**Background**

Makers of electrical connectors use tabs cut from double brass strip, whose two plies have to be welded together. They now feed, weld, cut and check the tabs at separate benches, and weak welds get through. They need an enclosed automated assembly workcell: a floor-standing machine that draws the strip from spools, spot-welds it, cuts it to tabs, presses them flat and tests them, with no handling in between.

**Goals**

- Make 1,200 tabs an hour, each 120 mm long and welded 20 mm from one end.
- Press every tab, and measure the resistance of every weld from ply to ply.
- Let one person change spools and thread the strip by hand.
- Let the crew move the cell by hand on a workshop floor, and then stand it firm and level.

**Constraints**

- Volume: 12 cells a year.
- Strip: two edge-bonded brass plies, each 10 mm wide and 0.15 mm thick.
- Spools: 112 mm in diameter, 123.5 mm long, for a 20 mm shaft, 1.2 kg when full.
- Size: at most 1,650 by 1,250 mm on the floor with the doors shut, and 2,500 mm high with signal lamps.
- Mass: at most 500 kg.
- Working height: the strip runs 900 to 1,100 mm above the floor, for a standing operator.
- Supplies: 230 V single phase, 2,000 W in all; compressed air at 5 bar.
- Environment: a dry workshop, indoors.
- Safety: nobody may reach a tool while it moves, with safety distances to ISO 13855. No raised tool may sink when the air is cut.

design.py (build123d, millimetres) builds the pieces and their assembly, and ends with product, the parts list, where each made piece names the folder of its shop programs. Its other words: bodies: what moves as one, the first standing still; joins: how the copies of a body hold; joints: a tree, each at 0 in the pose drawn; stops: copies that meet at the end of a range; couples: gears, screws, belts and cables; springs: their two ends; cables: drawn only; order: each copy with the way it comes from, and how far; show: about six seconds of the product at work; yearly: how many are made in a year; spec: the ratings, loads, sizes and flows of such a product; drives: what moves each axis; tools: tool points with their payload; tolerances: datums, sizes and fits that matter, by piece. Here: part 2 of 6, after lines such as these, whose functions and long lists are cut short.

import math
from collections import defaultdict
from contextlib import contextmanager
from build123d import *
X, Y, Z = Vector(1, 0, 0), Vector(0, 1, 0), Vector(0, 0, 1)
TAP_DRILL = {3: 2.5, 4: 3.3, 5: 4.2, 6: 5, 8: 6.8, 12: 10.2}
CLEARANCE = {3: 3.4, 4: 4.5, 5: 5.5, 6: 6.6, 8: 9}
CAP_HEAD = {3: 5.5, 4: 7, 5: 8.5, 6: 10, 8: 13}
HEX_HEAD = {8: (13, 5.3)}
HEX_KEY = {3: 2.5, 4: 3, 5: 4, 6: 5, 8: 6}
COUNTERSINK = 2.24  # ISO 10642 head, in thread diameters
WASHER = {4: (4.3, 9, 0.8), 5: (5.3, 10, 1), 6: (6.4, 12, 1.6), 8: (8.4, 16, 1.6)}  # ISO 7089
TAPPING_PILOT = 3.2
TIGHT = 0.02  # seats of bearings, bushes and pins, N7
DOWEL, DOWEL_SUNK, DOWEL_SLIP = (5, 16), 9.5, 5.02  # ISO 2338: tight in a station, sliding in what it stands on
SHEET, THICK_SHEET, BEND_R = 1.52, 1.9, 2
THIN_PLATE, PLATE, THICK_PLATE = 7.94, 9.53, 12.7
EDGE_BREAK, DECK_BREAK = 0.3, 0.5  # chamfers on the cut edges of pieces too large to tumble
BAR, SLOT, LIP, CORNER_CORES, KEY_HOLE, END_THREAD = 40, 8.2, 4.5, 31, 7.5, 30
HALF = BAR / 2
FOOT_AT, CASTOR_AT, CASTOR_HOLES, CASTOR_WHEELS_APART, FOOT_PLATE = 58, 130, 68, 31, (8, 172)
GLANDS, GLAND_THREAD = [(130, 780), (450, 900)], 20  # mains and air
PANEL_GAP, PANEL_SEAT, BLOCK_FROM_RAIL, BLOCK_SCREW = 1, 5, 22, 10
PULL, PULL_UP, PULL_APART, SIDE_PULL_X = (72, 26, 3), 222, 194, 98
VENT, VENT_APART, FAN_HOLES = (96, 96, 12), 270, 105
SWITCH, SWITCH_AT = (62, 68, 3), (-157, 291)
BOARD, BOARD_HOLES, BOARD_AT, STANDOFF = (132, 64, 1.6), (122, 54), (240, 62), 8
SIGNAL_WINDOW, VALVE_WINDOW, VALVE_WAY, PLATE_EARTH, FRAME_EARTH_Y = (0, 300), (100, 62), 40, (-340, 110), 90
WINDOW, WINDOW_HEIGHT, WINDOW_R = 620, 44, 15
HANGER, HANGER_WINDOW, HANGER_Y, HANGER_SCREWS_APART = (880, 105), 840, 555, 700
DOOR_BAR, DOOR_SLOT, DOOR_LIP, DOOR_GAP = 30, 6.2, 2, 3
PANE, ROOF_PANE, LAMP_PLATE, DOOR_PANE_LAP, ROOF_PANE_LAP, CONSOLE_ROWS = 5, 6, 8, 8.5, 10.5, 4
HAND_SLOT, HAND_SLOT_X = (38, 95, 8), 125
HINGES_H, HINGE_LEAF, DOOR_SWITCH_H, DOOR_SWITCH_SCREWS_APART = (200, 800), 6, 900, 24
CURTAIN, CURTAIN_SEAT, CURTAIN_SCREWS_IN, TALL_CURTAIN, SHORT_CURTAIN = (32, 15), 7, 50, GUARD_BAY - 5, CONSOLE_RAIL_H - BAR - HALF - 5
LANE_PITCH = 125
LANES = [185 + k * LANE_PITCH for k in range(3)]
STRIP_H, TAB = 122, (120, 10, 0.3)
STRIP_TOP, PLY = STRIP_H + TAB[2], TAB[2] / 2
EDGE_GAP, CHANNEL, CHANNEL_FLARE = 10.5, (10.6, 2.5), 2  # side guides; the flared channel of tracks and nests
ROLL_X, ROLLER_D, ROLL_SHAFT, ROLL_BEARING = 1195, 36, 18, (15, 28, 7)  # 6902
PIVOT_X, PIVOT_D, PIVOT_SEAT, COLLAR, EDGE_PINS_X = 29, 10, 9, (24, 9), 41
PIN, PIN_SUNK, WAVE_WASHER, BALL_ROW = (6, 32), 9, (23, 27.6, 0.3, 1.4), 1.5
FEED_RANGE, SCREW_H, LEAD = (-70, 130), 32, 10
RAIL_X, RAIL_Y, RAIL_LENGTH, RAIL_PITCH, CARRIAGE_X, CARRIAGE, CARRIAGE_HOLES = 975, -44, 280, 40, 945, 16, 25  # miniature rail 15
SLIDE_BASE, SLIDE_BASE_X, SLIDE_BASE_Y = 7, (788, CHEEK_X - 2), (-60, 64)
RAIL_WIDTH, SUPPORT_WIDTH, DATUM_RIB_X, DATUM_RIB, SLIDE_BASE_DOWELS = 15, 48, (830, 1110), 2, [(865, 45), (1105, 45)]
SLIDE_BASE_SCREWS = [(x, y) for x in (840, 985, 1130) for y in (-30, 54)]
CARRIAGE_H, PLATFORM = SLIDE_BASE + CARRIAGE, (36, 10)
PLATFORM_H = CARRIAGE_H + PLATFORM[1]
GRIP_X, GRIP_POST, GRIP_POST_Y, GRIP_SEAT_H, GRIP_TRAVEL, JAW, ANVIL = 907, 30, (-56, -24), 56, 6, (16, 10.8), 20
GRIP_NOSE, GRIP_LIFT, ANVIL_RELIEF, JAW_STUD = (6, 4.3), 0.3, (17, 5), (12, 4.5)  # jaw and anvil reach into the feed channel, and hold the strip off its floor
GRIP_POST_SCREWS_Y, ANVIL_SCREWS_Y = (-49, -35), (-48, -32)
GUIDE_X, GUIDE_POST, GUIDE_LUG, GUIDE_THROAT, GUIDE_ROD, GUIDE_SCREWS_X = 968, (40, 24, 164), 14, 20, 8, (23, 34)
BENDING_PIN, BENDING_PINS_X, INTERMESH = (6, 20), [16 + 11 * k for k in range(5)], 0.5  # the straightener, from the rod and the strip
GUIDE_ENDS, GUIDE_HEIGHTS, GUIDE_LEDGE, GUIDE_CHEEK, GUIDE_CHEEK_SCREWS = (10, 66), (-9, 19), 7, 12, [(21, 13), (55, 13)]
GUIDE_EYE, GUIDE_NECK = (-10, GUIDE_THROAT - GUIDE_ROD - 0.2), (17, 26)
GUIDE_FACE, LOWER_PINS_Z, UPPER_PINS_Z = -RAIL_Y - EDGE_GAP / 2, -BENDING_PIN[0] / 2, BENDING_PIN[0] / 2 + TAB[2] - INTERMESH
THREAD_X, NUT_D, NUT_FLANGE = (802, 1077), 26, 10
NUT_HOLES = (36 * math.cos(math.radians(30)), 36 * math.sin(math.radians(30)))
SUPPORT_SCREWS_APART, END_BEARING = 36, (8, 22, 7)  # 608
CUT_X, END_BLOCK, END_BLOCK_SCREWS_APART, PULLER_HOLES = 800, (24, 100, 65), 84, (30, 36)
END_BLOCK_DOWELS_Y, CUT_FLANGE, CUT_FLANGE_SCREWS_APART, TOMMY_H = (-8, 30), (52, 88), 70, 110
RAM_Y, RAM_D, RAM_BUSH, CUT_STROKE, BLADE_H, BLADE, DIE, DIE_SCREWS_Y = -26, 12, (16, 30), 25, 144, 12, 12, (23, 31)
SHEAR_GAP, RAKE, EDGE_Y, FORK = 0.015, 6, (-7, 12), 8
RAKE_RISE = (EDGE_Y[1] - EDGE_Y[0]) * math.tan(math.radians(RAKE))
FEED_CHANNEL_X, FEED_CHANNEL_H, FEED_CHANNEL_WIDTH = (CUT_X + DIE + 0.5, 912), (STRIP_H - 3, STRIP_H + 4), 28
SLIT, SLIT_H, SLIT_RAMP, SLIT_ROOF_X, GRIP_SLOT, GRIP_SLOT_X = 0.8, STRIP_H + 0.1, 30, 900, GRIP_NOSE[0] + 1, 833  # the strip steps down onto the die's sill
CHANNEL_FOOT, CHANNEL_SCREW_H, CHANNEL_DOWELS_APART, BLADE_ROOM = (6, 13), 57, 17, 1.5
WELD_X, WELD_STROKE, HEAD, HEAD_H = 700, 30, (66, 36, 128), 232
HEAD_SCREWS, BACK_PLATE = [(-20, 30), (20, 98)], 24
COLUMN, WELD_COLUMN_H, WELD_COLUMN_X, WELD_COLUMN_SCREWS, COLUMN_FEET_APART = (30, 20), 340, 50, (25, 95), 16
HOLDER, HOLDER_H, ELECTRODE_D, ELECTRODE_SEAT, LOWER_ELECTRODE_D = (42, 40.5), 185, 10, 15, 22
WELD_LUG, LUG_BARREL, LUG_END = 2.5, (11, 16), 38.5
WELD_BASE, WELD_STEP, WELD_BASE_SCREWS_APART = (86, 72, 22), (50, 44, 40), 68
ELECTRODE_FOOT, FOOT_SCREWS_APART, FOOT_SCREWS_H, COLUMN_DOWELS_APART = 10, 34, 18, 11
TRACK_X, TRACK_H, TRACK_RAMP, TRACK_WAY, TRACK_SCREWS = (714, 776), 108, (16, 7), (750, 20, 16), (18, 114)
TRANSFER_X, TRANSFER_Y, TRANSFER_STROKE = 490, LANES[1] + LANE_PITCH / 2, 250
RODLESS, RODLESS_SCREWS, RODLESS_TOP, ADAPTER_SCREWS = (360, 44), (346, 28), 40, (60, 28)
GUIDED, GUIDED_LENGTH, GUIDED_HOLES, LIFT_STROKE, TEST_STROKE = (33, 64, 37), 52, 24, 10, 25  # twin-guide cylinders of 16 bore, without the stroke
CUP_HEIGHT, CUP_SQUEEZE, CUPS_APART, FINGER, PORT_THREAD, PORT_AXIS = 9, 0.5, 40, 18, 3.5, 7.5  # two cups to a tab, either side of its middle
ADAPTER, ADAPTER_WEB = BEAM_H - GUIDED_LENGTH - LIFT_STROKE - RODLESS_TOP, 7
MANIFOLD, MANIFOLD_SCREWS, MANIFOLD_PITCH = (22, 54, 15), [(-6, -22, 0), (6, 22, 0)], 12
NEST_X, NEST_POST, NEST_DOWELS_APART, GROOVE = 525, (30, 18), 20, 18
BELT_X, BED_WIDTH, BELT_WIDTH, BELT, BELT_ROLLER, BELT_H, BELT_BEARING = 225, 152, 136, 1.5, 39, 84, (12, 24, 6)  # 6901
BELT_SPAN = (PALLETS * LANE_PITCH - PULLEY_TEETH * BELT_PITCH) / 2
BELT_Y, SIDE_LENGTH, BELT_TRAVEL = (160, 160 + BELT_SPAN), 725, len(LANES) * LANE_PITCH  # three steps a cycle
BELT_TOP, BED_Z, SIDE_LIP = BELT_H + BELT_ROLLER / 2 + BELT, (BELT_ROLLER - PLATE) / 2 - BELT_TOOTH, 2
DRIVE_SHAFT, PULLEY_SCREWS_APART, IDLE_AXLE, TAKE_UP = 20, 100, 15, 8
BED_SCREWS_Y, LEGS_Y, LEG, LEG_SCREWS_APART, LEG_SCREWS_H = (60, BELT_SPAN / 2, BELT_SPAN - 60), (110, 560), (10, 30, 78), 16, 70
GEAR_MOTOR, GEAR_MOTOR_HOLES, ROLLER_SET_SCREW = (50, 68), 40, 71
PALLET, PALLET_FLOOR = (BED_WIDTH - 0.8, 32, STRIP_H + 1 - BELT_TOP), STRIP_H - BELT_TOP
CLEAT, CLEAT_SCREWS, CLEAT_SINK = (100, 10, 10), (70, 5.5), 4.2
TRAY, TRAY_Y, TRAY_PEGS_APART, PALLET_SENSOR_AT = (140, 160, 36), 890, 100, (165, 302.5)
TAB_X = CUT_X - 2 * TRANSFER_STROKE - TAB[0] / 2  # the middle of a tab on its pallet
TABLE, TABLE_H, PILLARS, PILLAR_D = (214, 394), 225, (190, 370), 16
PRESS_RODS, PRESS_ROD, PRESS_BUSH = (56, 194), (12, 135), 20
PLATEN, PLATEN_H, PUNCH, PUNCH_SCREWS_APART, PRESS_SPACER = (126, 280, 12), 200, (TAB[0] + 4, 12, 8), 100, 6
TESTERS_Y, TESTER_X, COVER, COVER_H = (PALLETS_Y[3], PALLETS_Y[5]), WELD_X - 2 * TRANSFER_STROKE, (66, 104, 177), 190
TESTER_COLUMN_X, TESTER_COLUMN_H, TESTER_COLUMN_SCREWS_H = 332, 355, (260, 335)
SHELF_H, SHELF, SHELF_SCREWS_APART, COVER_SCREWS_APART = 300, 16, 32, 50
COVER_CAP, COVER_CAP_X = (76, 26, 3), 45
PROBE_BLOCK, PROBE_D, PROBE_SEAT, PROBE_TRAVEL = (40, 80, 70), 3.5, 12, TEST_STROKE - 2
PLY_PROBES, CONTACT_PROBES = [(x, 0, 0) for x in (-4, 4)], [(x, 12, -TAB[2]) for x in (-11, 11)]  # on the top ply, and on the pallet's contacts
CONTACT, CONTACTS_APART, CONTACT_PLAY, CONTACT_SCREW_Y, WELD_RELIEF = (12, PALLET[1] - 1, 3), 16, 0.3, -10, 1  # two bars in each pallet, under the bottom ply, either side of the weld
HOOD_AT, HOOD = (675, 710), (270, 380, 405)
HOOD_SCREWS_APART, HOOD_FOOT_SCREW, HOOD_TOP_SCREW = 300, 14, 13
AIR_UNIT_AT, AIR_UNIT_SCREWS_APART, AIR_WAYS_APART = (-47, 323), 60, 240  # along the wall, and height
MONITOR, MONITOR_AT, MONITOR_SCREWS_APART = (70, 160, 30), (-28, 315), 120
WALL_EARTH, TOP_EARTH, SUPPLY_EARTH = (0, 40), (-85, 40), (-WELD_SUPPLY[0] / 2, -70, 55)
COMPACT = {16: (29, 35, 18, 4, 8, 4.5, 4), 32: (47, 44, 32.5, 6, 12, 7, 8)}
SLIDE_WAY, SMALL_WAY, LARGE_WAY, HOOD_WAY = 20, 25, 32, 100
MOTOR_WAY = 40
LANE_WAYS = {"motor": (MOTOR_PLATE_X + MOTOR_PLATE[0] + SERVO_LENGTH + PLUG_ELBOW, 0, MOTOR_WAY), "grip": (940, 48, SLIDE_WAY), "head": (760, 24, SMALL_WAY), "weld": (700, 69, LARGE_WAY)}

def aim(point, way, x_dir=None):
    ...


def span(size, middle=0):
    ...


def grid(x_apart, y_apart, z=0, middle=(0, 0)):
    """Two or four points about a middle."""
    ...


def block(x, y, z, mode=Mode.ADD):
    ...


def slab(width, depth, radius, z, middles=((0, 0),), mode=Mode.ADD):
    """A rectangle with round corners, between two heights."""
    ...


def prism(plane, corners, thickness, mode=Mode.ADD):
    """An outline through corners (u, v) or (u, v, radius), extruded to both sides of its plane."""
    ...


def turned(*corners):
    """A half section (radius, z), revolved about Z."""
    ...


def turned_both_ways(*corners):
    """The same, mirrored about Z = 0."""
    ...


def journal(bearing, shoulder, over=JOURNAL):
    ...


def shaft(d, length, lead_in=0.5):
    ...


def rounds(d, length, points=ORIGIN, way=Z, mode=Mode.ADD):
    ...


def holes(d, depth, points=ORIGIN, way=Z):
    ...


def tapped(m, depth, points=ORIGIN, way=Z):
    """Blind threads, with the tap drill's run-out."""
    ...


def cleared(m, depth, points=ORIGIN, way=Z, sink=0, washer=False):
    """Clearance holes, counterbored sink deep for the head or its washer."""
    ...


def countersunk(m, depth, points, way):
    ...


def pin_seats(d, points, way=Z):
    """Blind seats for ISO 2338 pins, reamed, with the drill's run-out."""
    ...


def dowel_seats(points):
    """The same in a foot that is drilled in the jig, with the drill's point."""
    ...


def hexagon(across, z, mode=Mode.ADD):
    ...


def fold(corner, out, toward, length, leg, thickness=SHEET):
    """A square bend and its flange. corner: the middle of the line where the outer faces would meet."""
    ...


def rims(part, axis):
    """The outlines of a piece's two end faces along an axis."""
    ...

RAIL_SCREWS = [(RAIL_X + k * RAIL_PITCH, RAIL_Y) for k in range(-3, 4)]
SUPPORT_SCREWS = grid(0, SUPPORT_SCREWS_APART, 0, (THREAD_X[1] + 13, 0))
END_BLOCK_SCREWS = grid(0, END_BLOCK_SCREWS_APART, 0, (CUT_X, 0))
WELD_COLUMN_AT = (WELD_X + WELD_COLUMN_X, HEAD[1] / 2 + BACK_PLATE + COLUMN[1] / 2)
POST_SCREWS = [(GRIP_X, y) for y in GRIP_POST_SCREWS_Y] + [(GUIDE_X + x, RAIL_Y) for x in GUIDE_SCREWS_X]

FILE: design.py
def make_slide_base():
    top = SLIDE_BASE + DATUM_RIB
    with BuildPart() as base:  # it carries the rail and both bearings of the screw
        block(SLIDE_BASE_X, SLIDE_BASE_Y, (0, SLIDE_BASE))
        block(DATUM_RIB_X, (RAIL_Y + RAIL_WIDTH / 2, -SUPPORT_WIDTH / 2), (0, top))  # rail and support are pushed against it
        holes(3, SLIDE_BASE, RAIL_SCREWS)
        holes(5, SLIDE_BASE, SUPPORT_SCREWS)
        holes(LANE_WAYS["grip"][2], SLIDE_BASE, [LANE_WAYS["grip"][:2]])
        holes(RAM_D + 2, SLIDE_BASE, [(CUT_X, RAM_Y)])
        holes(DOWEL[0] - TIGHT, SLIDE_BASE, SLIDE_BASE_DOWELS)
        holes(DOWEL_SLIP, SLIDE_BASE, [(CUT_X, y) for y in END_BLOCK_DOWELS_Y])
        cleared(5, SLIDE_BASE, END_BLOCK_SCREWS)
        cleared(4, top, [(x, y, top) for x, y in SLIDE_BASE_SCREWS], -Z, sink=DATUM_RIB + 3)
    return base.part


def make_feed_platform():
    width, thickness = PLATFORM
    with BuildPart() as platform:
        block((GRIP_X - GRIP_POST / 2 - CARRIAGE_X, GUIDE_X + GUIDE_POST[0] - CARRIAGE_X), span(width), (0, thickness))
        fillet(platform.edges().filter_by(Axis.Z), 2)
        cleared(3, thickness, grid(CARRIAGE_HOLES, CARRIAGE_HOLES, thickness), -Z, sink=3.4)
        cleared(5, thickness, [(x - CARRIAGE_X, y - RAIL_Y) for x, y in POST_SCREWS])
    return platform.part


def make_grip_post():
    back, front = GRIP_POST_Y
    with BuildPart() as post:
        prism(Plane.YZ, [(back, PLATFORM_H), (-21, PLATFORM_H, 5), (-21, 12, 3), (24, 12, 3), (24, GRIP_SEAT_H, 3), (front, GRIP_SEAT_H, 5), (front, STRIP_TOP), (back, STRIP_TOP)], GRIP_POST)
        holes(NUT_D, GRIP_POST, [(GRIP_POST / 2, 0, SCREW_H)], -X)
        tapped(4, 12, [(GRIP_POST / 2, y, h) for y in span(NUT_HOLES[0]) for h in span(NUT_HOLES[1], SCREW_H)], -X)
        tapped(3, 6.5, grid(COMPACT[16][2], COMPACT[16][2], GRIP_SEAT_H)[1::2], -Z)
        tapped(5, 12, [(0, y, PLATFORM_H) for y in GRIP_POST_SCREWS_Y])
        tapped(5, 12, [(0, y, STRIP_TOP) for y in ANVIL_SCREWS_Y], -Z)
    return post.part


def make_grip_jaw():
    r, nose, shoulder, top = JAW[0] / 2, GRIP_NOSE[0] / 2, JAW[1] - GRIP_NOSE[1], JAW[1]
    with BuildPart() as jaw:  # its nose is round, so the cylinder's rod may turn
        turned((0, 0), (r - 0.5, 0), (r, 0.5), (r, shoulder - 0.5), (r - 0.5, shoulder), (nose + 0.5, shoulder), (nose, shoulder + 0.5), (nose, top - 0.3), (nose - 0.3, top), (0, top))
        tapped(4, JAW_STUD[1] + 0.5)
        holes(2.7, 2.5, [(0, r, shoulder / 2)], -Y)  # for a pin spanner, DIN 1810 B
        with Locations(aim((0, r - 2.5, shoulder / 2), -Y)):
            Cone(1.35, 0.1, 0.75, align=(Align.CENTER, Align.CENTER, Align.MIN), mode=Mode.SUBTRACT)
    return jaw.part


def grip_anvil_blank():
    rib, (reach, depth) = GRIP_NOSE[0] / 2, ANVIL_RELIEF
    with BuildPart() as blank:
        block(span(GRIP_POST), (GRIP_POST_Y[0], 10), (0, ANVIL))
        fillet(blank.edges().filter_by(Axis.Z), 2)
        for side in ((-reach, -rib), (rib, reach)):
            block(span(GRIP_POST), side, (0, depth), Mode.SUBTRACT)  # room for the feed channel
        cleared(5, ANVIL, [(0, y, ANVIL) for y in ANVIL_SCREWS_Y], -Z, sink=10)
    return blank.part


def make_grip_anvil():
    with BuildPart() as anvil:
        add(grip_anvil_blank())
        block(span(GRIP_POST), span(GRIP_NOSE[0]), (0, GRIP_LIFT), Mode.SUBTRACT)
    return anvil.part


CHANNEL_SEAT_X = CUT_X + END_BLOCK[0] / 2
CHANNEL_DOWELS = grid(0, CHANNEL_DOWELS_APART, CHANNEL_SCREW_H, (CHANNEL_SEAT_X, 0))


def feed_channel_blank():
    (front, end), (under, top), (low, high) = FEED_CHANNEL_X, FEED_CHANNEL_H, span(CHANNEL_FOOT[1], CHANNEL_SCREW_H)
    seat, back, ramp = CHANNEL_SEAT_X, CHANNEL_SEAT_X + CHANNEL_FOOT[0], (top - under - 1) / math.tan(math.radians(SLIT_RAMP))
    fork_x, fork_y, fork_h = CUT_X + DIE + FORK + BLADE_ROOM, EDGE_Y[0] + 0.5, BLADE_H - CUT_STROKE - BLADE_ROOM
    with BuildPart() as blank:
        prism(Plane.XZ, [(seat, low), (back, low), (back, under, 10), (end, under), (end, under + 1), (end - ramp, top), (front, top), (front, high + 1.5, 5), (seat, high)], FEED_CHANNEL_WIDTH)
        prism(Plane.XZ.offset(FEED_CHANNEL_WIDTH / 2 - fork_y), [(seat, fork_h), (fork_x, fork_h, 3.5), (fork_x, top), (seat, top)], FEED_CHANNEL_WIDTH, Mode.SUBTRACT)  # room for the blade's fork
    return blank.part


def make_feed_channel():
    (_, end), (under, top), roof = FEED_CHANNEL_X, FEED_CHANNEL_H, SLIT_H + SLIT
    with BuildPart() as guide:  # both edges of the pushed strip run in its slit, so that it cannot buckle
        add(feed_channel_blank())
        holes(DOWEL_SLIP, CHANNEL_FOOT[0], CHANNEL_DOWELS, X)
        countersunk(4, CHANNEL_FOOT[0], [(CHANNEL_SEAT_X + CHANNEL_FOOT[0], 0, CHANNEL_SCREW_H)], -X)
        block(FEED_CHANNEL_X, span(EDGE_GAP), (SLIT_H, roof), Mode.SUBTRACT)
        block(FEED_CHANNEL_X, span(GRIP_SLOT), (SLIT_H, top), Mode.SUBTRACT)  # for the anvil's rib
        with BuildSketch(Plane.XY.offset(under)):
            with Locations((end, 0)):
                SlotCenterToCenter(2 * (end - GRIP_SLOT_X), GRIP_SLOT)  # for the jaw's nose
        extrude(amount=top - under, mode=Mode.SUBTRACT)
        prism(Plane.XZ, [(SLIT_ROOF_X, roof), (end, roof), (end, top), (SLIT_ROOF_X + top - roof, top)], FEED_CHANNEL_WIDTH, Mode.SUBTRACT)  # with the ramp, a mouth for threading
    return guide.part


def make_guide_post():
    width, depth, height = GUIDE_POST
    with BuildPart() as post:
        prism(Plane.XZ, [(0, 0), (width, 0), (width, height), (0, height), (0, height - GUIDE_LUG), (GUIDE_THROAT, height - GUIDE_LUG, 5), (GUIDE_THROAT, GUIDE_LUG, 5), (0, GUIDE_LUG)], depth)
        holes(GUIDE_ROD + 0.2, height, [(GUIDE_ROD, 0, 0)])
        holes(4, depth / 2, [(GUIDE_ROD, 0, height - GUIDE_LUG / 2)], -Y)
        tapped(5, 11.5, [(x, 0, 0) for x in GUIDE_SCREWS_X])
    return post.part


def make_guide_rod():
    with BuildPart() as rod:
        shaft(GUIDE_ROD, GUIDE_POST[2])
    return rod.part


def make_strip_guide():
    (front, back), (low, high), (nose, heel), (near, far), side = GUIDE_ENDS, GUIDE_HEIGHTS, GUIDE_EYE, GUIDE_NECK, GUIDE_POST[1] / 2
    with BuildPart() as body:  # set for height on the guide rod; the strip runs over its three pins, which stay behind the feed channel
        prism(Plane.XY.offset((low + high) / 2), [(nose, -side), (heel, -side), (heel, near, 5), (back, near), (back, GUIDE_FACE), (front, GUIDE_FACE), (front, far, 5), (nose, side)], high - low)
        block(GUIDE_ENDS, (GUIDE_FACE, GUIDE_FACE + EDGE_GAP), (GUIDE_LEDGE, high))
        holes(GUIDE_ROD + 0.2, high - low, [(0, 0, low)])
        holes(4, GUIDE_POST[1] / 2, way=-Y)
        pin_seats(BENDING_PIN[0], [(x, GUIDE_FACE, LOWER_PINS_Z) for x in BENDING_PINS_X[::2]], -Y)
        tapped(4, 9, [(x, GUIDE_FACE + EDGE_GAP, z) for x, z in GUIDE_CHEEK_SCREWS], -Y)
    return body.part


def make_guide_cheek():
    with BuildPart() as plate:  # the strip's other side guide. Its two pins bend the reel's curl out as the slide returns
        block(GUIDE_ENDS, (0, GUIDE_CHEEK), GUIDE_HEIGHTS)
        holes(BENDING_PIN[0] - TIGHT, GUIDE_CHEEK, [(x, 0, UPPER_PINS_Z) for x in BENDING_PINS_X[1::2]], Y)
        cleared(5, GUIDE_CHEEK, [(x, 0, z) for x, z in GUIDE_CHEEK_SCREWS], Y)  # on M4 screws: 0.75 each way to set the bend
    return plate.part


def make_end_block():
    thickness, width, height = END_BLOCK
    with BuildPart() as end:
        block(span(thickness), span(width), (SLIDE_BASE, height))
        holes(END_BEARING[1], thickness, [(-thickness / 2, 0, SCREW_H)], X)  # H7: the outer ring floats
        tapped(4, 6, [(-thickness / 2, y, SCREW_H + h) for y, h, _ in grid(*PULLER_HOLES)], X)  # for a bearing puller
        holes(RAM_BUSH[0] - TIGHT, height, [(0, RAM_Y, 0)])
        cleared(5, height, grid(0, END_BLOCK_SCREWS_APART, height), -Z, sink=33)
        tapped(4, 10, [(DIE / 2, y, height) for y in DIE_SCREWS_Y], -Z)
        pin_seats(DOWEL[0], [(0, y, SLIDE_BASE) for y in END_BLOCK_DOWELS_Y])
        pin_seats(DOWEL[0], [(x - CUT_X, y, h) for x, y, h in CHANNEL_DOWELS], -X)
        tapped(4, 11, [(thickness / 2, 0, CHANNEL_SCREW_H)], -X)
    return end.part


def make_cutter_flange():
    with BuildPart() as flange:  # screwed on from below, once the ram in its bush has lined the cylinder up
        slab(*CUT_FLANGE, 8, (-PLATE, 0))
        holes(RAM_D + 2, PLATE, way=-Z)
        countersunk(6, PLATE, grid(COMPACT[32][2], COMPACT[32][2]), -Z)
        cleared(6, PLATE, grid(0, CUT_FLANGE_SCREWS_APART), -Z)
    return flange.part


RAM_H = COMPACT[32][5] + CUT_STROKE - 2 * PLATE


def make_cutter_ram():
    with BuildPart() as ram:
        shaft(RAM_D, BLADE_H - RAM_H)
        tapped(8, 15)
        tapped(6, 11, [(0, 0, BLADE_H - RAM_H)], -Z)
        holes(4.2, RAM_D, [(0, -RAM_D / 2, TOMMY_H - RAM_H)], Y)  # for a tommy bar
    return ram.part


def blade_blank(gap):
    heel, tip = EDGE_Y
    with BuildPart() as blank:  # the fork straddles the die, and keeps the shear gap
        prism(Plane.XY.offset(BLADE / 2), [(-12, RAM_Y - 10, 3), (DIE + FORK, RAM_Y - 10, 3), (DIE + FORK, heel, 2), (DIE + gap, heel), (DIE + gap, -19, 3.5), (-gap, -19, 3.5), (-gap, tip), (-12, tip, 3)], BLADE)
        cleared(6, BLADE, [(0, RAM_Y, 0)])
    return blank.part


def make_cutter_blade():
    heel, tip = EDGE_Y
    with BuildPart() as blade:  # the raked edge shears the strip with 125 N
        add(blade_blank(SHEAR_GAP))
        prism(Plane.YZ, [(heel, 0), (tip, 0), (tip, RAKE_RISE)], 30, Mode.SUBTRACT)
    return blade.part


def make_cutter_die():
    top, window = BLADE_H + BLADE - END_BLOCK[2], STRIP_H - END_BLOCK[2]
    with BuildPart() as die:  # the strip is sheared on the sill of the window
        prism(Plane.YZ, [(-14, 0), (36, 0), (36, 8), (14, 8, 4), (14, top, 2), (-14, top, 2)], DIE)
        with BuildSketch(Plane.YZ):
            with Locations((0, window + 3.5)):
                SlotOverall(18, 7)
        extrude(amount=DIE / 2, both=True, mode=Mode.SUBTRACT)
        cleared(4, 8, [(0, y, 0) for y in DIE_SCREWS_Y])
    return die.part


# ---------------------------------------------------------------- weld stations

def column(height, screws_h):
    with BuildPart() as bar:
        block(span(COLUMN[0]), span(COLUMN[1]), (0, height))
        cleared(6, COLUMN[1], [(0, -COLUMN[1] / 2, h) for h in screws_h], Y)
        tapped(6, 13, grid(COLUMN_FEET_APART, 0))
        dowel_seats(grid(0, COLUMN_DOWELS_APART))
    return bar.part


def make_weld_column():
    with BuildPart() as bar:
        add(column(WELD_COLUMN_H, [HEAD_H + z for z in WELD_COLUMN_SCREWS]))
        cleared(5, COLUMN[1], grid(TRACK_SCREWS[0], 0, TRACK_SCREWS[1], (0, -COLUMN[1] / 2)), Y)
    return bar.part


def channel(x):
    """A groove for the strip, between two places along X, with flared sides that centre it."""
    half, top = CHANNEL[0] / 2, STRIP_H + CHANNEL[1]
    side = [(half, STRIP_H), (half, top - CHANNEL_FLARE), (half + CHANNEL_FLARE, top)]
    prism(Plane.YZ.offset(sum(x) / 2), side + [(-y, z) for y, z in reversed(side)], x[1] - x[0], Mode.SUBTRACT)


def strip_track_blank():
    (front, back), top, near, far = TRACK_X, STRIP_H + CHANNEL[1], -NEST_POST[1] / 2, WELD_COLUMN_AT[1] - COLUMN[1] / 2
    with BuildPart() as blank:
        prism(Plane.XZ.offset(-(near + far) / 2), [(front, TRACK_H), (back, TRACK_H), (back, top - TRACK_RAMP[1]), (back - TRACK_RAMP[0], top), (front, top)], far - near)
        holes(TRACK_WAY[2], top - TRACK_H, [(*TRACK_WAY[:2], TRACK_H)])  # for the head's tubes
        tapped(5, 12, grid(TRACK_SCREWS[0], 0, TRACK_SCREWS[1], (WELD_COLUMN_AT[0], far)), -Y)
    return blank.part


def make_strip_track():
    with BuildPart() as track:  # leads the strip's end from the die to the electrodes, and carries the cut tab under the cups
        add(strip_track_blank())
        channel(TRACK_X)
    return track.part


def make_head_plate():
    with BuildPart() as plate:
        block((-HEAD[0] / 2, WELD_COLUMN_X + COLUMN[0] / 2), (0, BACK_PLATE), (0, HEAD[2]))
        fillet(plate.edges().filter_by(Axis.Y), 4)
        cleared(6, BACK_PLATE, [(x, BACK_PLATE, z) for x, z in HEAD_SCREWS], -Y, sink=10)
        tapped(6, 13, [(WELD_COLUMN_X, BACK_PLATE, z) for z in WELD_COLUMN_SCREWS], -Y)
    return plate.part


def make_electrode_holder():
    r, length = HOLDER[0] / 2, HOLDER[1]
    with BuildPart() as holder:
        turned((0, 0), (r - 4, 0), (r, 4), (r, length - 1), (r - 1, length), (0, length))
        holes(ELECTRODE_D, ELECTRODE_SEAT)  # H7
        holes(ELECTRODE_D - 0.2, ELECTRODE_SEAT + 2)
        tapped(8, 12, [(0, 0, length)], -Z)
        holes(4, r, [(0, 0, ELECTRODE_SEAT - 6)], X)
    return holder.part


def make_upper_electrode():
    r, length = ELECTRODE_D / 2 - 0.02, HOLDER_H + ELECTRODE_SEAT - STRIP_TOP - WELD_STROKE
    with BuildPart() as electrode:
        turned((0, 0), (2, 0), (r, 12), (r, length - 0.5), (r - 0.5, length), (0, length))
    return electrode.part


def make_lower_electrode():
    r, length = LOWER_ELECTRODE_D / 2, STRIP_H - WELD_STEP[2] - WELD_LUG
    with BuildPart() as electrode:  # the flat cone lifts the strip's drooping end onto the face
        turned((0, 0), (r - 0.5, 0), (r, 0.5), (r, length - 18), (r - 1.5, length - 3), (3.5, length), (0, length))
        tapped(8, 15)
    return electrode.part


def make_electrode_foot():
    with BuildPart() as foot:  # electrode and lug are bolted to it, metal on metal
        slab(*WELD_STEP[:2], 4, (-ELECTRODE_FOOT, 0))
        cleared(8, ELECTRODE_FOOT, way=-Z)
        holes(5, ELECTRODE_FOOT, grid(FOOT_SCREWS_APART, 0), -Z)
    return foot.part


def make_electrode_base():
    top = WELD_STEP[2] - ELECTRODE_FOOT
    with BuildPart() as base:
        slab(*WELD_BASE[:2], 4, (0, WELD_BASE[2]))
        slab(*WELD_STEP[:2], 4, (0, top))
        holes(WASHER[8][1] + 2, top)
        cleared(5, top, grid(FOOT_SCREWS_APART, 0), sink=FOOT_SCREWS_H, washer=True)  # the live screws stay clear of the deck
        cleared(6, WELD_BASE[2], grid(WELD_BASE_SCREWS_APART, 0, WELD_BASE[2]), -Z, sink=7, washer=True)
    return base.part


# ---------------------------------------------------------------- transfer and conveyor

CUPS_X = [x for middle in span(TRANSFER_STROKE) for x in span(CUPS_APART, middle)]
CUPS = [(x, y - TRANSFER_Y) for y in LANES for x in CUPS_X]


def make_lift_adapter():
    with BuildPart() as adapter:
        slab(ADAPTER_SCREWS[0] + 18, GUIDED[1], 4, (0, ADAPTER))
        cleared(5, ADAPTER, grid(*ADAPTER_SCREWS, ADAPTER), -Z, sink=ADAPTER - ADAPTER_WEB)
        cleared(5, ADAPTER, grid(0, GUIDED_HOLES), sink=ADAPTER - ADAPTER_WEB)
    return adapter.part


def transfer_beam_blank():
    bar = 30
    with BuildPart() as blank:
        with BuildSketch() as comb:
            with Locations(*[(0, y - TRANSFER_Y) for y in LANES]):
                SlotCenterToCenter(2 * CUPS_X[-1] + 12, FINGER)
            with Locations((0, LANES[1] - TRANSFER_Y)):
                Rectangle(bar, 2 * LANE_PITCH)
            fillet(comb.vertices().filter_by(lambda v: 1 < abs(v.X) < bar), 8)
        extrude(amount=PLATE)
        holes(4, PLATE, [(x, LANES[1] - TRANSFER_Y + y) for x, y, _ in MANIFOLD_SCREWS])
        cleared(5, PLATE, grid(0, GUIDED_HOLES))
    return blank.part


CUP_PORTS, PORT_TAP = [(x, y - FINGER / 2, PLATE / 2) for x, y in CUPS], PORT_THREAD + 1.3


def make_transfer_beam():
    with BuildPart() as beam:  # the cups are fed from the side, so that the fingers pass under the electrodes
        add(transfer_beam_blank())
        tapped(5, PORT_TAP, CUPS)
        holes(5, PORT_TAP, CUP_PORTS, Y)
        holes(TAP_DRILL[5], FINGER / 2 - 1, CUP_PORTS, Y)
    return beam.part


NEST_ENDS = span(TAB[0], TAB_X + TRANSFER_STROKE - NEST_X)


def nest_blank():
    (front, back), post, under, top = NEST_ENDS, NEST_POST[0] / 2, STRIP_H - 10, STRIP_H + CHANNEL[1]
    with BuildPart() as blank:
        prism(Plane.XZ, [(-post, 0), (post, 0), (post, under, 8), (back, under), (back, top), (front, top), (front, under), (-post, under, 8)], NEST_POST[1])
        tapped(6, 13)
        dowel_seats(grid(NEST_DOWELS_APART, 0))
    return blank.part


def make_nest():
    with BuildPart() as nest:  # the tab rests here between the beam's two steps, and is squared
        add(nest_blank())
        channel(NEST_ENDS)
    return nest.part

def conveyor_side(seat):
    with BuildPart() as side:
        with BuildSketch(Plane.YZ):
            with Locations((SIDE_LENGTH / 2, 0)):
                SlotCenterToCenter(SIDE_LENGTH, BELT_ROLLER + 2 * (BELT + SIDE_LIP))  # stands over the belt, to guide the pallets
            with Locations((BELT_SPAN + TAKE_UP / 2 - 1, 0)):
                SlotCenterToCenter(TAKE_UP, CLEARANCE[8], mode=Mode.SUBTRACT)  # the idler is drawn back here, and clamped
        extrude(amount=THIN_PLATE)
        holes(seat, THIN_PLATE, way=X)
        cleared(4, THIN_PLATE, [(0, y, BED_Z) for y in BED_SCREWS_Y], X)
        holes(5, THIN_PLATE, [(0, y, LEG_SCREWS_H - BELT_H) for leg in LEGS_Y for y in span(LEG_SCREWS_APART, leg)], X)
    return side.part


def make_conveyor_side():
    return conveyor_side(BELT_BEARING[1])  # H7: the outer ring floats, so the side goes on with no force through the balls


def make_conveyor_drive_side():
    with BuildPart() as side:
        add(conveyor_side(BELT_BEARING[1] - TIGHT / 2))  # M7, for the thin ring that locates the shaft
        with BuildSketch(Plane.YZ):
            RectangleRounded(GEAR_MOTOR[0], GEAR_MOTOR[0], 2)
            Circle(BELT_BEARING[1] / 2 + 1, mode=Mode.SUBTRACT)
        extrude(amount=THIN_PLATE)
        holes(4, THIN_PLATE, [(0, y, z) for y in span(GEAR_MOTOR_HOLES) for z in span(GEAR_MOTOR_HOLES)], X)
    return side.part


def make_conveyor_bed():
    with BuildPart() as bed:
        block(span(BED_WIDTH), (19, BELT_SPAN - 19), span(PLATE))
        for s in (-1, 1):
            tapped(4, 10, [(s * BED_WIDTH / 2, y, 0) for y in BED_SCREWS_Y], X * -s)
    return bed.part


def make_conveyor_leg():
    with BuildPart() as leg:
        block(span(LEG[0]), span(LEG[1]), (0, LEG[2]))
        cleared(5, LEG[0], [(-LEG[0] / 2, y, LEG_SCREWS_H) for y in span(LEG_SCREWS_APART)], X)
        tapped(5, 12)
    return leg.part


def make_idle_axle():
    with BuildPart() as axle:
        shaft(IDLE_AXLE, BED_WIDTH)
        tapped(8, 14)
        tapped(8, 14, [(0, 0, BED_WIDTH)], -Z)
    return axle.part


def make_drive_shaft():
    r, neck, shoulder = DRIVE_SHAFT / 2, BELT_BEARING[0] / 2 + 1.5, BED_WIDTH / 2
    end = [(0, 0, shoulder + BELT_BEARING[2])]
    with BuildPart() as axle:
        turned_both_ways((r, shoulder - 1.5), (r - 0.5, shoulder - 1), (neck + 1, shoulder - 1), (neck, shoulder), *journal(BELT_BEARING, shoulder))
        holes(8, 27, end, -Z)  # the gear motor's shaft, H7
        holes(7.8, 30, end, -Z)
        holes(4, r, [(0, 0, ROLLER_SET_SCREW)], X)
    return axle.part


def pallet_blank():
    with BuildPart() as blank:
        slab(*PALLET[:2], 3, (0, PALLET[2]))
        block(span(PALLET[0]), span(GROOVE), (PALLET_FLOOR, PALLET[2]), Mode.SUBTRACT)
        cleared(4, PALLET[1] / 2, grid(CLEAT_SCREWS[0], 0, CLEAT_SCREWS[1], (0, PALLET[1] / 2)), -Y, sink=CLEAT_SINK)
    return blank.part


CLEAT_SLOT = CLEAT[1] + 0.1, CLEAT[2] + 0.2
CONTACTS_X, CONTACT_SEAT = span(CONTACTS_APART, TESTER_X - BELT_X), PALLET_FLOOR - CONTACT[2]


def make_pallet():
    with BuildPart() as pallet:  # it straddles a cleat of the belt, and is screwed to it
        add(pallet_blank())
        block(span(PALLET[0]), (CLEAT[1] / 2 - CLEAT_SLOT[0], CLEAT[1] / 2), (0, CLEAT_SLOT[1]), Mode.SUBTRACT)
        block(CONTACTS_X, span(PALLET[1]), (PALLET_FLOOR - WELD_RELIEF, PALLET[2]), Mode.SUBTRACT)  # the tab bears on the contacts, not on the web between them
        for x in CONTACTS_X:
            block(span(CONTACT[0] + CONTACT_PLAY, x), span(PALLET[1]), (CONTACT_SEAT, PALLET[2]), Mode.SUBTRACT)
        tapped(3, 8, [(x, CONTACT_SCREW_Y, CONTACT_SEAT) for x in CONTACTS_X], -Z)
    return pallet.part


def make_pallet_contact():
    width, length, thickness = CONTACT
    with BuildPart() as contact:  # flush with the pallet's floor; it leads from under the bottom ply to a probe beside the tab
        block(span(width), span(length), (0, thickness))
        countersunk(3, thickness, [(0, CONTACT_SCREW_Y, thickness)], -Z)
    return contact.part


def make_tab_tray():
    (length, width, height), corner = TRAY, 2 * (BEND_R + SHEET)
    with BuildPart() as tray:  # the pallets tip their tabs into it; it lifts off two screw heads, and comes out by the far door
        block(span(length - corner), span(width - corner), (0, SHEET))
        for s in (-1, 1):
            fold((s * length / 2, 0, 0), X * s, Z, width - corner - 2, height)
            fold((0, s * width / 2, 0), Y * s, Z, length - corner - 2, height)
        holes(CAP_HEAD[4] + 0.6, SHEET, grid(TRAY_PEGS_APART, 0))
    return tray.part


def make_tab_ply():
    with BuildPart() as ply:
        block(span(TAB[0]), span(TAB[1]), (0, PLY))
    return ply.part


# ---------------------------------------------------------------- press, test heads and hood

def make_press_table():
    with BuildPart() as table:
        slab(*TABLE, 4, (-PLATE, 0))
        holes(18, PLATE, way=-Z)
        holes(PRESS_BUSH - TIGHT, PLATE, grid(*PRESS_RODS), -Z)
        countersunk(6, PLATE, grid(*PILLARS), -Z)
        countersunk(6, PLATE, grid(COMPACT[32][2], COMPACT[32][2], -PLATE), Z)
    return table.part


def make_pillar():
    with BuildPart() as pillar:
        shaft(PILLAR_D, TABLE_H - PLATE)
        tapped(6, 13)
        tapped(6, 13, [(0, 0, TABLE_H - PLATE)], -Z)
    return pillar.part


def make_press_rod():
    with BuildPart() as rod:
        shaft(*PRESS_ROD, 1)
        tapped(6, 11)
    return rod.part


def make_platen():
    with BuildPart() as platen:
        slab(*PLATEN[:2], 6, (0, PLATEN[2]), [(TAB_X - BELT_X, 0)])
        cleared(8, PLATEN[2], sink=8.5)
        cleared(6, PLATEN[2], grid(*PRESS_RODS))
        tapped(3, 7, [p for y in LANES for p in grid(PUNCH_SCREWS_APART, 0, 0, (TAB_X - BELT_X, y - LANES[1]))])
    return platen.part


def make_flattening_punch():
    with BuildPart() as punch:  # closes the plies' bond again over the whole tab, where welding and shearing have lifted it
        slab(*PUNCH[:2], 2, (0, PUNCH[2]))
        cleared(3, PUNCH[2], grid(PUNCH_SCREWS_APART, 0), sink=3.5)
    return punch.part


def make_tester_column():
    return column(TESTER_COLUMN_H, TESTER_COLUMN_SCREWS_H)


def make_tester_arm():
    front, back, top = -COVER[0] / 2 - 6, TESTER_COLUMN_X - TESTER_X + COLUMN[0] / 2, COVER_H + COVER[2]
    with BuildPart() as arm:
        prism(Plane.XZ, [(front, COVER_H + 40, 3), (front + 26, COVER_H, 3), (back, COVER_H, 3), (back, TESTER_COLUMN_H, 3), (COVER[0] / 2, top, 3), (front, top, 3)], THICK_PLATE)
        cleared(6, THICK_PLATE, [(x, -THICK_PLATE / 2, SHELF_H + SHELF / 2) for x in span(SHELF_SCREWS_APART)], Y)
        holes(6, THICK_PLATE, [(TESTER_COLUMN_X - TESTER_X, -THICK_PLATE / 2, h) for h in TESTER_COLUMN_SCREWS_H], Y)
    return arm.part


def make_tester_shelf():
    front = SHEET - COVER[0] / 2
    with BuildPart() as shelf:
        block((front, 28), (-40, COVER[1] / 2), (0, SHELF))
        cleared(5, SHELF, grid(0, GUIDED_HOLES, SHELF), -Z, sink=6)
        tapped(6, 15, [(x, COVER[1] / 2, SHELF / 2) for x in span(SHELF_SCREWS_APART)], -Y)
        tapped(5, 10, [(front, y, SHELF / 2) for y in span(COVER_SCREWS_APART)], X)
    return shelf.part


def make_tester_cover():
    depth, width, height = COVER
    outer = BEND_R + SHEET
    near, far, top = outer - width / 2, width / 2 - 0.5, height - outer
    with BuildPart() as cover:
        block((0, SHEET), (near, far), (0, top))
        fold((0, -width / 2, top / 2), -Y, X, top, depth)
        fold((0, (near + far) / 2, height), Z, X, far - near, depth)
        prism(Plane.YZ, [(-32, height - 28, 3), (32, height - 28, 3), (32, height - 18, 3), (-32, height - 18, 3)], 2 * SHEET, Mode.SUBTRACT)
        slab(COVER_CAP[1], COVER_CAP[0], COVER_CAP[2], (height - SHEET, height), [(COVER_CAP_X, 0)], Mode.SUBTRACT)
        cleared(5, SHEET, [(0, y, SHELF_H + SHELF / 2 - COVER_H) for y in span(COVER_SCREWS_APART)], X)
    return cover.part


def make_probe_block():
    with BuildPart() as holder:
        block(span(PROBE_BLOCK[0]), span(PROBE_BLOCK[1]), (0, PROBE_BLOCK[2]))
        fillet(holder.edges().filter_by(Axis.X), 4)
        cleared(5, PROBE_BLOCK[2], grid(0, GUIDED_HOLES), sink=38, washer=True)
        holes(PROBE_D, PROBE_SEAT, [p[:2] for p in PLY_PROBES + CONTACT_PROBES])
        holes(6.5, PROBE_BLOCK[0], [(-PROBE_BLOCK[0] / 2, 0, PROBE_SEAT + 2)], X)  # ways for the wires
        holes(5.5, PROBE_BLOCK[1] / 2, [(x, PROBE_BLOCK[1] / 2, PROBE_SEAT + 2) for x, _, _ in CONTACT_PROBES], -Y)
    return holder.part


def make_hood_wall():
    width, top, outer = HOOD[1] - 2 * (BEND_R + SHEET), HOOD[2] - SHEET, BEND_R + SHEET
    with BuildPart() as wall:
        block(span(width), (outer, top - outer), (-SHEET, 0))
        fold((0, top, 0), Y, -Z, width, 22)
        fold((0, 0, -SHEET), -Y, Z, width, 25)
        holes(TAPPING_PILOT, SHEET, [(x, top, -HOOD_TOP_SCREW) for x in span(HOOD_SCREWS_APART)], -Y)
        holes(6.2, SHEET, [(x, 0, HOOD_FOOT_SCREW) for x in span(HOOD_SCREWS_APART)], Y)
        holes(6, SHEET, [WALL_EARTH], -Z)
    return wall.part


def make_hood_air_wall():
    with BuildPart() as wall:
        add(make_hood_wall())
        cleared(5, SHEET, grid(AIR_UNIT_SCREWS_APART, 0, 0, AIR_UNIT_AT), -Z)
        holes(14, SHEET, grid(AIR_WAYS_APART, 0, 0, AIR_UNIT_AT), -Z)
    return wall.part


def hood_top_blank():
    length, width, height = HOOD
    with BuildPart() as blank:
        block(span(length), span(width - 2 * (BEND_R + SHEET)), (height - SHEET, height))
        fold((0, -width / 2, height), -Y, -Z, length, 185)
        fold((0, width / 2, height), Y, -Z, length, height - 10)
        holes(5.2, SHEET, grid(length - 2 * HOOD_TOP_SCREW, HOOD_SCREWS_APART, height), -Z)
        cleared(5, SHEET, [(MONITOR_AT[0], -width / 2, h) for h in span(MONITOR_SCREWS_APART, MONITOR_AT[1])], Y)
        holes(14, SHEET, [(MONITOR_AT[0], -width / 2, MONITOR_AT[1])], Y)
        holes(6, SHEET, [(TOP_EARTH[0], width / 2, TOP_EARTH[1])], -Y)
    return blank.part


def make_hood_top():
    with BuildPart() as top:
        add(hood_top_blank())
        lower_edges = top.edges().filter_by(Axis.X).sort_by(Axis.Z)[:4]
        chamfer(rims(top, Axis.X) + lower_edges, EDGE_BREAK)
    return top.part


# ---------------------------------------------------------------- standard parts

def make_cap_screw(m, length):
    with BuildPart() as screw:  # ISO 4762
        r = CAP_HEAD[m] / 2
        turned((0, -length), (m / 2 - 0.4, -length), (m / 2, 0.4 - length), (m / 2, 0), (r, 0), (r, 0.9 * m), (r - 0.1 * m, m), (0, m))
        hexagon(HEX_KEY[m], (0.45 * m, m), Mode.SUBTRACT)
    return screw.part


def make_hex_screw(m, length):
    with BuildPart() as screw:  # ISO 4017
        turned((0, -length), (m / 2 - 0.4, -length), (m / 2, 0.4 - length), (m / 2, 0), (0, 0))
        hexagon(HEX_HEAD[m][0], (0, HEX_HEAD[m][1]))
    return screw.part


def make_button_screw(m, length):
    with BuildPart() as screw:  # ISO 7380
        r, height = {5: 4.75, 6: 5.25}[m], 0.55 * m
        turned((0, -length), (m / 2, -length), (m / 2, 0), (r, 0), (r, 0.2 * height), (0.8 * r, 0.65 * height), (0.5 * r, height), (0, height))
        hexagon(HEX_KEY[m] - 1, (0.3 * height, height), Mode.SUBTRACT)
    return screw.part


def make_countersunk_screw(m, length):
    with BuildPart() as screw:  # ISO 10642
        turned((0, -length), (m / 2, -length), (m / 2, (1 - COUNTERSINK) * m / 2), (COUNTERSINK * m / 2, 0), (0, 0))
        hexagon(HEX_KEY[m] - 1, (-0.4 * m, 0), Mode.SUBTRACT)
    return screw.part


def make_set_screw(m, length):
    with BuildPart() as screw:  # ISO 4026
        turned((0, -length), (m / 2 - 0.5, -length), (m / 2, 0.5 - length), (m / 2, 0), (0, 0))
        hexagon(m / 2, (-0.6 * m, 0), Mode.SUBTRACT)
    return screw.part


def make_tapping_screw():
    with BuildPart() as screw:
        turned((0, -9.5), (0.4, -9.5), (2.1, -6), (2.1, 0), (4, 0), (4, 2), (2.6, 3.5), (0, 3.5))
        block(span(4), span(1), (1.5, 3.5), Mode.SUBTRACT)
        block(span(1), span(4), (1.5, 3.5), Mode.SUBTRACT)
    return screw.part


def make_central_bolt():
    with BuildPart() as bolt:  # its head lies in the slot, its neck between the lips
        turned((0, -END_THREAD), (6, -END_THREAD), (6, -LIP - 0.5), (3.95, -LIP - 0.5), (3.95, 0), (8.5, 0), (8.5, 4), (0, 4))
        hexagon(5, (0.8, 4), Mode.SUBTRACT)
    return bolt.part


def hammer_nut(m, length, width, thickness, neck):
    with BuildPart() as nut:  # drawn turned and tight; the slot runs along X
        turned((0, -thickness), (length / 2 - thickness / 2, -thickness), (length / 2, -thickness / 2), (length / 2, 0), (0, 0))
        block(span(width), span(length), (-thickness, 0), Mode.INTERSECT)
        rounds(width, neck)
        holes(m, thickness + neck, [(0, 0, -thickness)])
    return nut.part


def make_hammer_nut():
    return hammer_nut(6, 19, 7.8, 5, 2.2)


def make_door_hammer_nut():
    return hammer_nut(5, 11, 6, 3.5, 1)


def ring(bore, outside, length):
    with BuildPart() as part:
        rounds(outside, length)
        holes(bore, length)
    return part.part


def raceway(bore, outside, width, play, balls):
    """Where the two rings meet. Where a spring loads the balls endwise, their row is a ridge on the inner ring."""
    r, row = bore / 2 + 0.16 * (outside - bore) + play, span(width / 3 + play / 2, width / 2)
    return (r, 0), *([(r, row[0]), (r + balls, row[0]), (r + balls, row[1]), (r, row[1])] if balls else []), (r, width)


def inner_ring(bore, outside, width, balls=0):
    with BuildPart() as part:
        turned((bore / 2, 0), *raceway(bore, outside, width, 0, balls), (bore / 2, width))
    return part.part


def outer_ring(bore, outside, width, balls=0):
    with BuildPart() as part:
        turned((outside / 2, 0), *raceway(bore, outside, width, 0.1, balls), (outside / 2, width))
    return part.part


def make_roll_bearing_inner():
    return inner_ring(*ROLL_BEARING, BALL_ROW)


def make_roll_bearing_outer():
    return outer_ring(*ROLL_BEARING, BALL_ROW)


def make_end_bearing_inner():
    return inner_ring(*END_BEARING)


def make_end_bearing_outer():
    return outer_ring(*END_BEARING)


def make_belt_bearing_inner():
    return inner_ring(*BELT_BEARING)


def make_belt_bearing_outer():
    return outer_ring(*BELT_BEARING)


def make_ram_bush():
    return ring(RAM_D + 0.04, *RAM_BUSH)


def make_press_bush():
    with BuildPart() as bush:
        turned((0, -PLATE), (PRESS_BUSH / 2 - 0.5, -PLATE), (PRESS_BUSH / 2, 0.5 - PLATE), (PRESS_BUSH / 2, 0), (14, 0), (14, 24), (13, 25), (0, 25))
        holes(PRESS_ROD[0] + 0.1, 25 + PLATE, [(0, 0, -PLATE)])
    return bush.part


def make_washer(m):
    return ring(*WASHER[m])


def make_wave_washer():
    bore, outside, thickness, height = WAVE_WASHER
    wave, turns = (height - thickness) / 2, [math.radians(10 * k) for k in range(36)]
    rims = [Edge.make_spline([(d / 2 * math.cos(a), d / 2 * math.sin(a), wave + wave * math.cos(3 * a)) for a in turns], periodic=True) for d in (bore, outside)]
    with BuildPart() as washer:  # at its working height; 3.4 high when free
        extrude(Face.make_surface_from_curves(*rims), amount=thickness, dir=Z)
    return washer.part


def make_clamp_collar():
    return ring(PIVOT_D, *COLLAR)  # without its slit and screw


def make_earth_lug():
    with BuildPart() as lug:  # toothed ring terminal; the wire is crimped in at X
        rounds(WASHER[6][1], 0.8)
        block((0, 18), span(5), (0, 0.8))
        rounds(4.6, 8, [(10, 0, 2.4)], X)
        holes(3, 7, [(11, 0, 2.4)], X)
        holes(WASHER[6][0], 0.8)
    return lug.part


def make_earth_stud():
    with BuildPart() as stud:
        rounds(6, 12)
    return stud.part


def hex_nut(m, across, height):
    with BuildPart() as nut:  # ISO 4032
        hexagon(across, (0, height))
        holes(m, height)
    return nut.part


def make_earth_nut():
    return hex_nut(6, 10, 5.2)


def make_lock_nut():
    with BuildPart() as nut:
        hexagon(7, (0, 3.2))
        rounds(6.2, 5)
        holes(4, 5)
    return nut.part


def make_weld_lug():
    d, length = LUG_BARREL
    with BuildPart() as lug:  # the lead is crimped in at X
        rounds(18, WELD_LUG)
        block((0, LUG_END - length + 2), span(d + 1), (0, WELD_LUG))
        rounds(d, length, [(LUG_END, 0, d / 2 + 0.1)], -X)
        holes(8, length - 3, [(LUG_END, 0, d / 2 + 0.1)], -X)
        holes(WASHER[8][0], WELD_LUG)
    return lug.part


def grommet(hole, thickness, wall=2, lip=3):
    r = hole / 2
    with BuildPart() as bush:  # for a plate under Z = 0
        turned((r - wall, 2), (r + lip - 1, 2), (r + lip, 0), (r, 0), (r, -thickness), (r + lip, -thickness), (r + lip - 1, -thickness - 2), (r - wall, -thickness - 2))
    return bush.part


def make_hood_grommet():
    return grommet(14, SHEET, lip=2)


def make_backplate_grommet():
    return grommet(VALVE_WAY, THICK_SHEET, 4, 4)


def membrane_grommet(hole, thickness=PLATE):
    with BuildPart() as bush:  # drawn before it is pierced
        add(grommet(hole, thickness))
        rounds(hole, 1, [(0, 0, 1)])
    return bush.part


def make_slide_bush():
    return membrane_grommet(SLIDE_WAY, PLATE + SLIDE_BASE)


def make_small_deck_bush():
    return membrane_grommet(SMALL_WAY)


def make_large_deck_bush():
    return membrane_grommet(LARGE_WAY)


def make_motor_deck_bush():
    return membrane_grommet(MOTOR_WAY)


def make_hood_deck_bush():
    return membrane_grommet(HOOD_WAY)


def edge_trim(width):
    with BuildPart() as trim:
        for z in ((0, 1.5), (-THICK_SHEET - 1.5, -THICK_SHEET)):
            slab(width + 8, WINDOW_HEIGHT + 8, WINDOW_R + 4, z)
        slab(width, WINDOW_HEIGHT, WINDOW_R, (-THICK_SHEET, 0))
        slab(width - 3, WINDOW_HEIGHT - 3, WINDOW_R - 1.5, (-THICK_SHEET - 1.5, 1.5), mode=Mode.SUBTRACT)
    return trim.part


def make_backplate_trim():
    return edge_trim(WINDOW)


def make_hanger_trim():
    return edge_trim(HANGER_WINDOW)


def make_ram_stud():
    with BuildPart() as stud:
        rounds(8, 25, way=-Z)
    return stud.part


def make_jaw_stud():
    with BuildPart() as stud:
        rounds(4, JAW_STUD[0], way=-Z)
    return stud.part


def make_standoff():
    return ring(3, 4.2, STANDOFF)


def make_press_spacer():
    return ring(8.4, 14, PRESS_SPACER)


def make_pin(d, length):
    with BuildPart() as pin:  # ISO 2338
        shaft(d, length, d / 10)
    return pin.part


def make_bending_pin():
    r, length, lead_in = BENDING_PIN[0] / 2, BENDING_PIN[1], 1.2
    with BuildPart() as pin:  # ISO 8734, hardened: the strip slides over it
        turned((0, 0), (r - lead_in * math.tan(math.radians(15)), 0), (r, lead_in), (r, length), (0, length))
        fillet(pin.edges().sort_by(Axis.Z)[-1], 0.5)
    return pin.part


def make_foot_nut():
    return hex_nut(12, 18, 10.8)


# ---------------------------------------------------------------- bought frame fittings

def make_levelling_foot():
    with BuildPart() as foot:
        turned((0, 0), (30, 0), (30, 5), (24, 10), (10, 17), (6, 17), (6, 104), (0, 104))
        hexagon(17, (17, 24))
    return foot.part


def make_castor_fork():
    with BuildPart() as fork:
        slab(84, 84, 6, (-3, 0))
        rounds(44, 10, [(0, 0, -3)], -Z)
        prism(Plane.XZ, [(16, -12), (-16, -12), (-32, -42, 4), (-28, -53, 4), (-14, -52, 4)], 6)  # a wheel runs on each side of it
        rounds(8, 59, [(-23, -29.5, -45)], Y)
        rounds(12, 1.5, [(-23, y, -45) for y in (-29.5, 28)], Y)
        cleared(6, 3, grid(CASTOR_HOLES, CASTOR_HOLES), -Z)
    return fork.part


def make_castor_wheel():
    with BuildPart() as wheel:
        rounds(50, 24.6, [(-23, -12.3, -45)], Y)
        fillet(wheel.edges().filter_by(GeomType.CIRCLE), 4)
        holes(8.1, 25, [(-23, -12.5, -45)], Y)
    return wheel.part


def make_post_cap():
    with BuildPart() as cap:
        slab(BAR, BAR, 2, (0, 2))
        rounds(TAP_DRILL[12] + 2 * TIGHT, 10, way=-Z)  # the peg grips by crush ribs, drawn plain
    return cap.part


def make_panel_block():
    reach = HALF - PANEL_SEAT
    with BuildPart() as mount:  # locks in the slot with a quarter turn
        block(span(2 * reach), span(20), (0, BLOCK_SCREW + 6))
        rounds(8, LIP, way=-Z)
        block(span(17), span(7.8), (-LIP - 3, -LIP))
        holes(5, 2 * reach, [(-reach, 0, BLOCK_SCREW)], X)
    return mount.part


def snap_in(width, height, radius, depth, thickness=SHEET):
    """A flanged cup that snaps into a cut-out of a panel or pane."""
    slab(width + 6, height + 6, radius + 2, (0, 1.5))
    slab(width - 0.4, height - 0.4, radius, (-depth, 0))
    for s in (-1, 1):
        prism(Plane.YZ, [(s * (height / 2 - 0.3), -thickness - 0.25), (s * (height / 2 + 0.8), -thickness - 0.25), (s * (height / 2 - 0.3), -thickness - 3.5)], width / 3)
    slab(width - 3, height - 3, radius - 1, (1.5 - depth, 1.5), mode=Mode.SUBTRACT)


def make_recessed_pull():
    with BuildPart() as pull:
        snap_in(*PULL, 18)
    return pull.part


def make_door_pull():
    with BuildPart() as pull:  # closed behind, so that no hand passes the pane
        snap_in(*HAND_SLOT, 17, PANE)
    return pull.part


def make_vent_cover():
    with BuildPart() as cover:
        snap_in(*VENT, 5.5)
        slab(VENT[0] - 22, 3.5, 1, (-5.5, 0), [(0, 7 * k) for k in range(-5, 6)], Mode.SUBTRACT)
    return cover.part


def make_cover_cap():
    with BuildPart() as cap:
        snap_in(*COVER_CAP, 5.5)
    return cap.part


def make_fan():
    with BuildPart() as fan:
        slab(120, 120, 6, (-30, -5))
        holes(115, 25, [(0, 0, -30)])
        rounds(10, 5, grid(FAN_HOLES, FAN_HOLES), -Z)
        rounds(42, 24, [(0, 0, -30)])
        block(span(118), span(4), (-30, -27))
        block(span(4), span(118), (-30, -27))
        with Locations(*[Rot(0, 0, 360 * k / 7) * Pos(37, 0, -16) * Rot(35, 0, 0) for k in range(7)]):
            Box(37, 24, 1.5)
        holes(5, 12, grid(FAN_HOLES, FAN_HOLES), -Z)
    return fan.part


def make_main_switch():
    with BuildPart() as switch:
        snap_in(*SWITCH, 34)
        block(span(46), span(46), (-80, -34))
        rounds(30, 5, [(0, 0, -33)])
        slab(9, 36, 3, (-33, -14))
    return switch.part


def make_cable_gland():
    with BuildPart() as gland:
        turned((0, -10), (GLAND_THREAD / 2, -10), (GLAND_THREAD / 2, 0), (11, 0), (11, 20), (8, 25), (0, 25))
        hexagon(24, (0, 5))
        hexagon(24, (9, 18))
        holes(10.2, 35, [(0, 0, -10)])
    return gland.part


def make_gland_nut():
    with BuildPart() as nut:
        hexagon(26, (0, 6))
        holes(GLAND_THREAD, 6)
    return nut.part


HINGE_HOLES = (-HALF - DOOR_GAP / 2, (DOOR_BAR + DOOR_GAP) / 2)


def hinge_leaf(hole, slot):
    """A leaf on X = 0 to its thickness, with two lugs that clock it in the profile's slot."""
    block((0, HINGE_LEAF), sorted((math.copysign(6.5, hole), hole + math.copysign(10, hole))), span(48))
    for z in span(36):
        block((HINGE_LEAF, HINGE_LEAF + 1.5), span(slot - 0.2, hole), span(6, z))


def make_hinge_frame_leaf():
    with BuildPart() as leaf:
        hinge_leaf(HINGE_HOLES[0], SLOT)
        for z in (-24, 12):
            rounds(11, 12, [(0, 0, z)])
            block((0, HINGE_LEAF - 1), (-7, 0), (z, z + 12))
        rounds(5, 24, [(0, 0, -12)])
        countersunk(6, HINGE_LEAF, [(0, HINGE_HOLES[0], 0)], X)
    return leaf.part


def make_hinge_door_leaf():
    with BuildPart() as leaf:
        hinge_leaf(HINGE_HOLES[1], DOOR_SLOT)
        rounds(11, 23.8, [(0, 0, -11.9)])
        block((0, HINGE_LEAF - 1), (0, 7), span(23.8))
        holes(5.1, 24, [(0, 0, -12)])
        countersunk(5, HINGE_LEAF, [(0, HINGE_HOLES[1], 0)], X)
    return leaf.part


STRIKER_Y, STRIKER = HALF + DOOR_GAP + DOOR_BAR / 2, 3


def make_door_switch():
    with BuildPart() as switch:
        slab(STRIKER_Y + 24, 44, 3, (0, 12), [(STRIKER_Y / 2, 0)])
        rounds(20, BAR - DOOR_BAR - STRIKER, [(STRIKER_Y, 0)], -Z)
        cleared(6, 12, grid(0, DOOR_SWITCH_SCREWS_APART))
    return switch.part


def make_door_striker():
    with BuildPart() as striker:
        rounds(22, STRIKER)
        rounds(6, DOOR_LIP, way=-Z)
        block(span(11), span(5.8), (-DOOR_LIP - 2.5, -DOOR_LIP))
    return striker.part


def light_curtain(length, window):
    """A bar along Y that lies on a post; its beams leave by the window (x, z)."""
    with BuildPart() as bar:
        block(span(CURTAIN[0]), span(length), (0, CURTAIN[1]))
        fillet(bar.edges().filter_by(Axis.Y), 2)
        block(window[0], span(length - 4), window[1], Mode.SUBTRACT)
        cleared(6, CURTAIN[1], grid(0, length - 2 * CURTAIN_SCREWS_IN, CURTAIN[1]), -Z, sink=CURTAIN[1] - CURTAIN_SEAT)
    return bar.part


FACE_WINDOW, EDGE_WINDOW = (span(6, 10), span(1, CURTAIN[1])), (span(1, CURTAIN[0] / 2), span(6, CURTAIN[1] / 2))


def make_front_curtain():
    return light_curtain(TALL_CURTAIN, FACE_WINDOW)


def make_console_curtain():
    return light_curtain(SHORT_CURTAIN, FACE_WINDOW)


def make_end_curtain():
    return light_curtain(TALL_CURTAIN, EDGE_WINDOW)
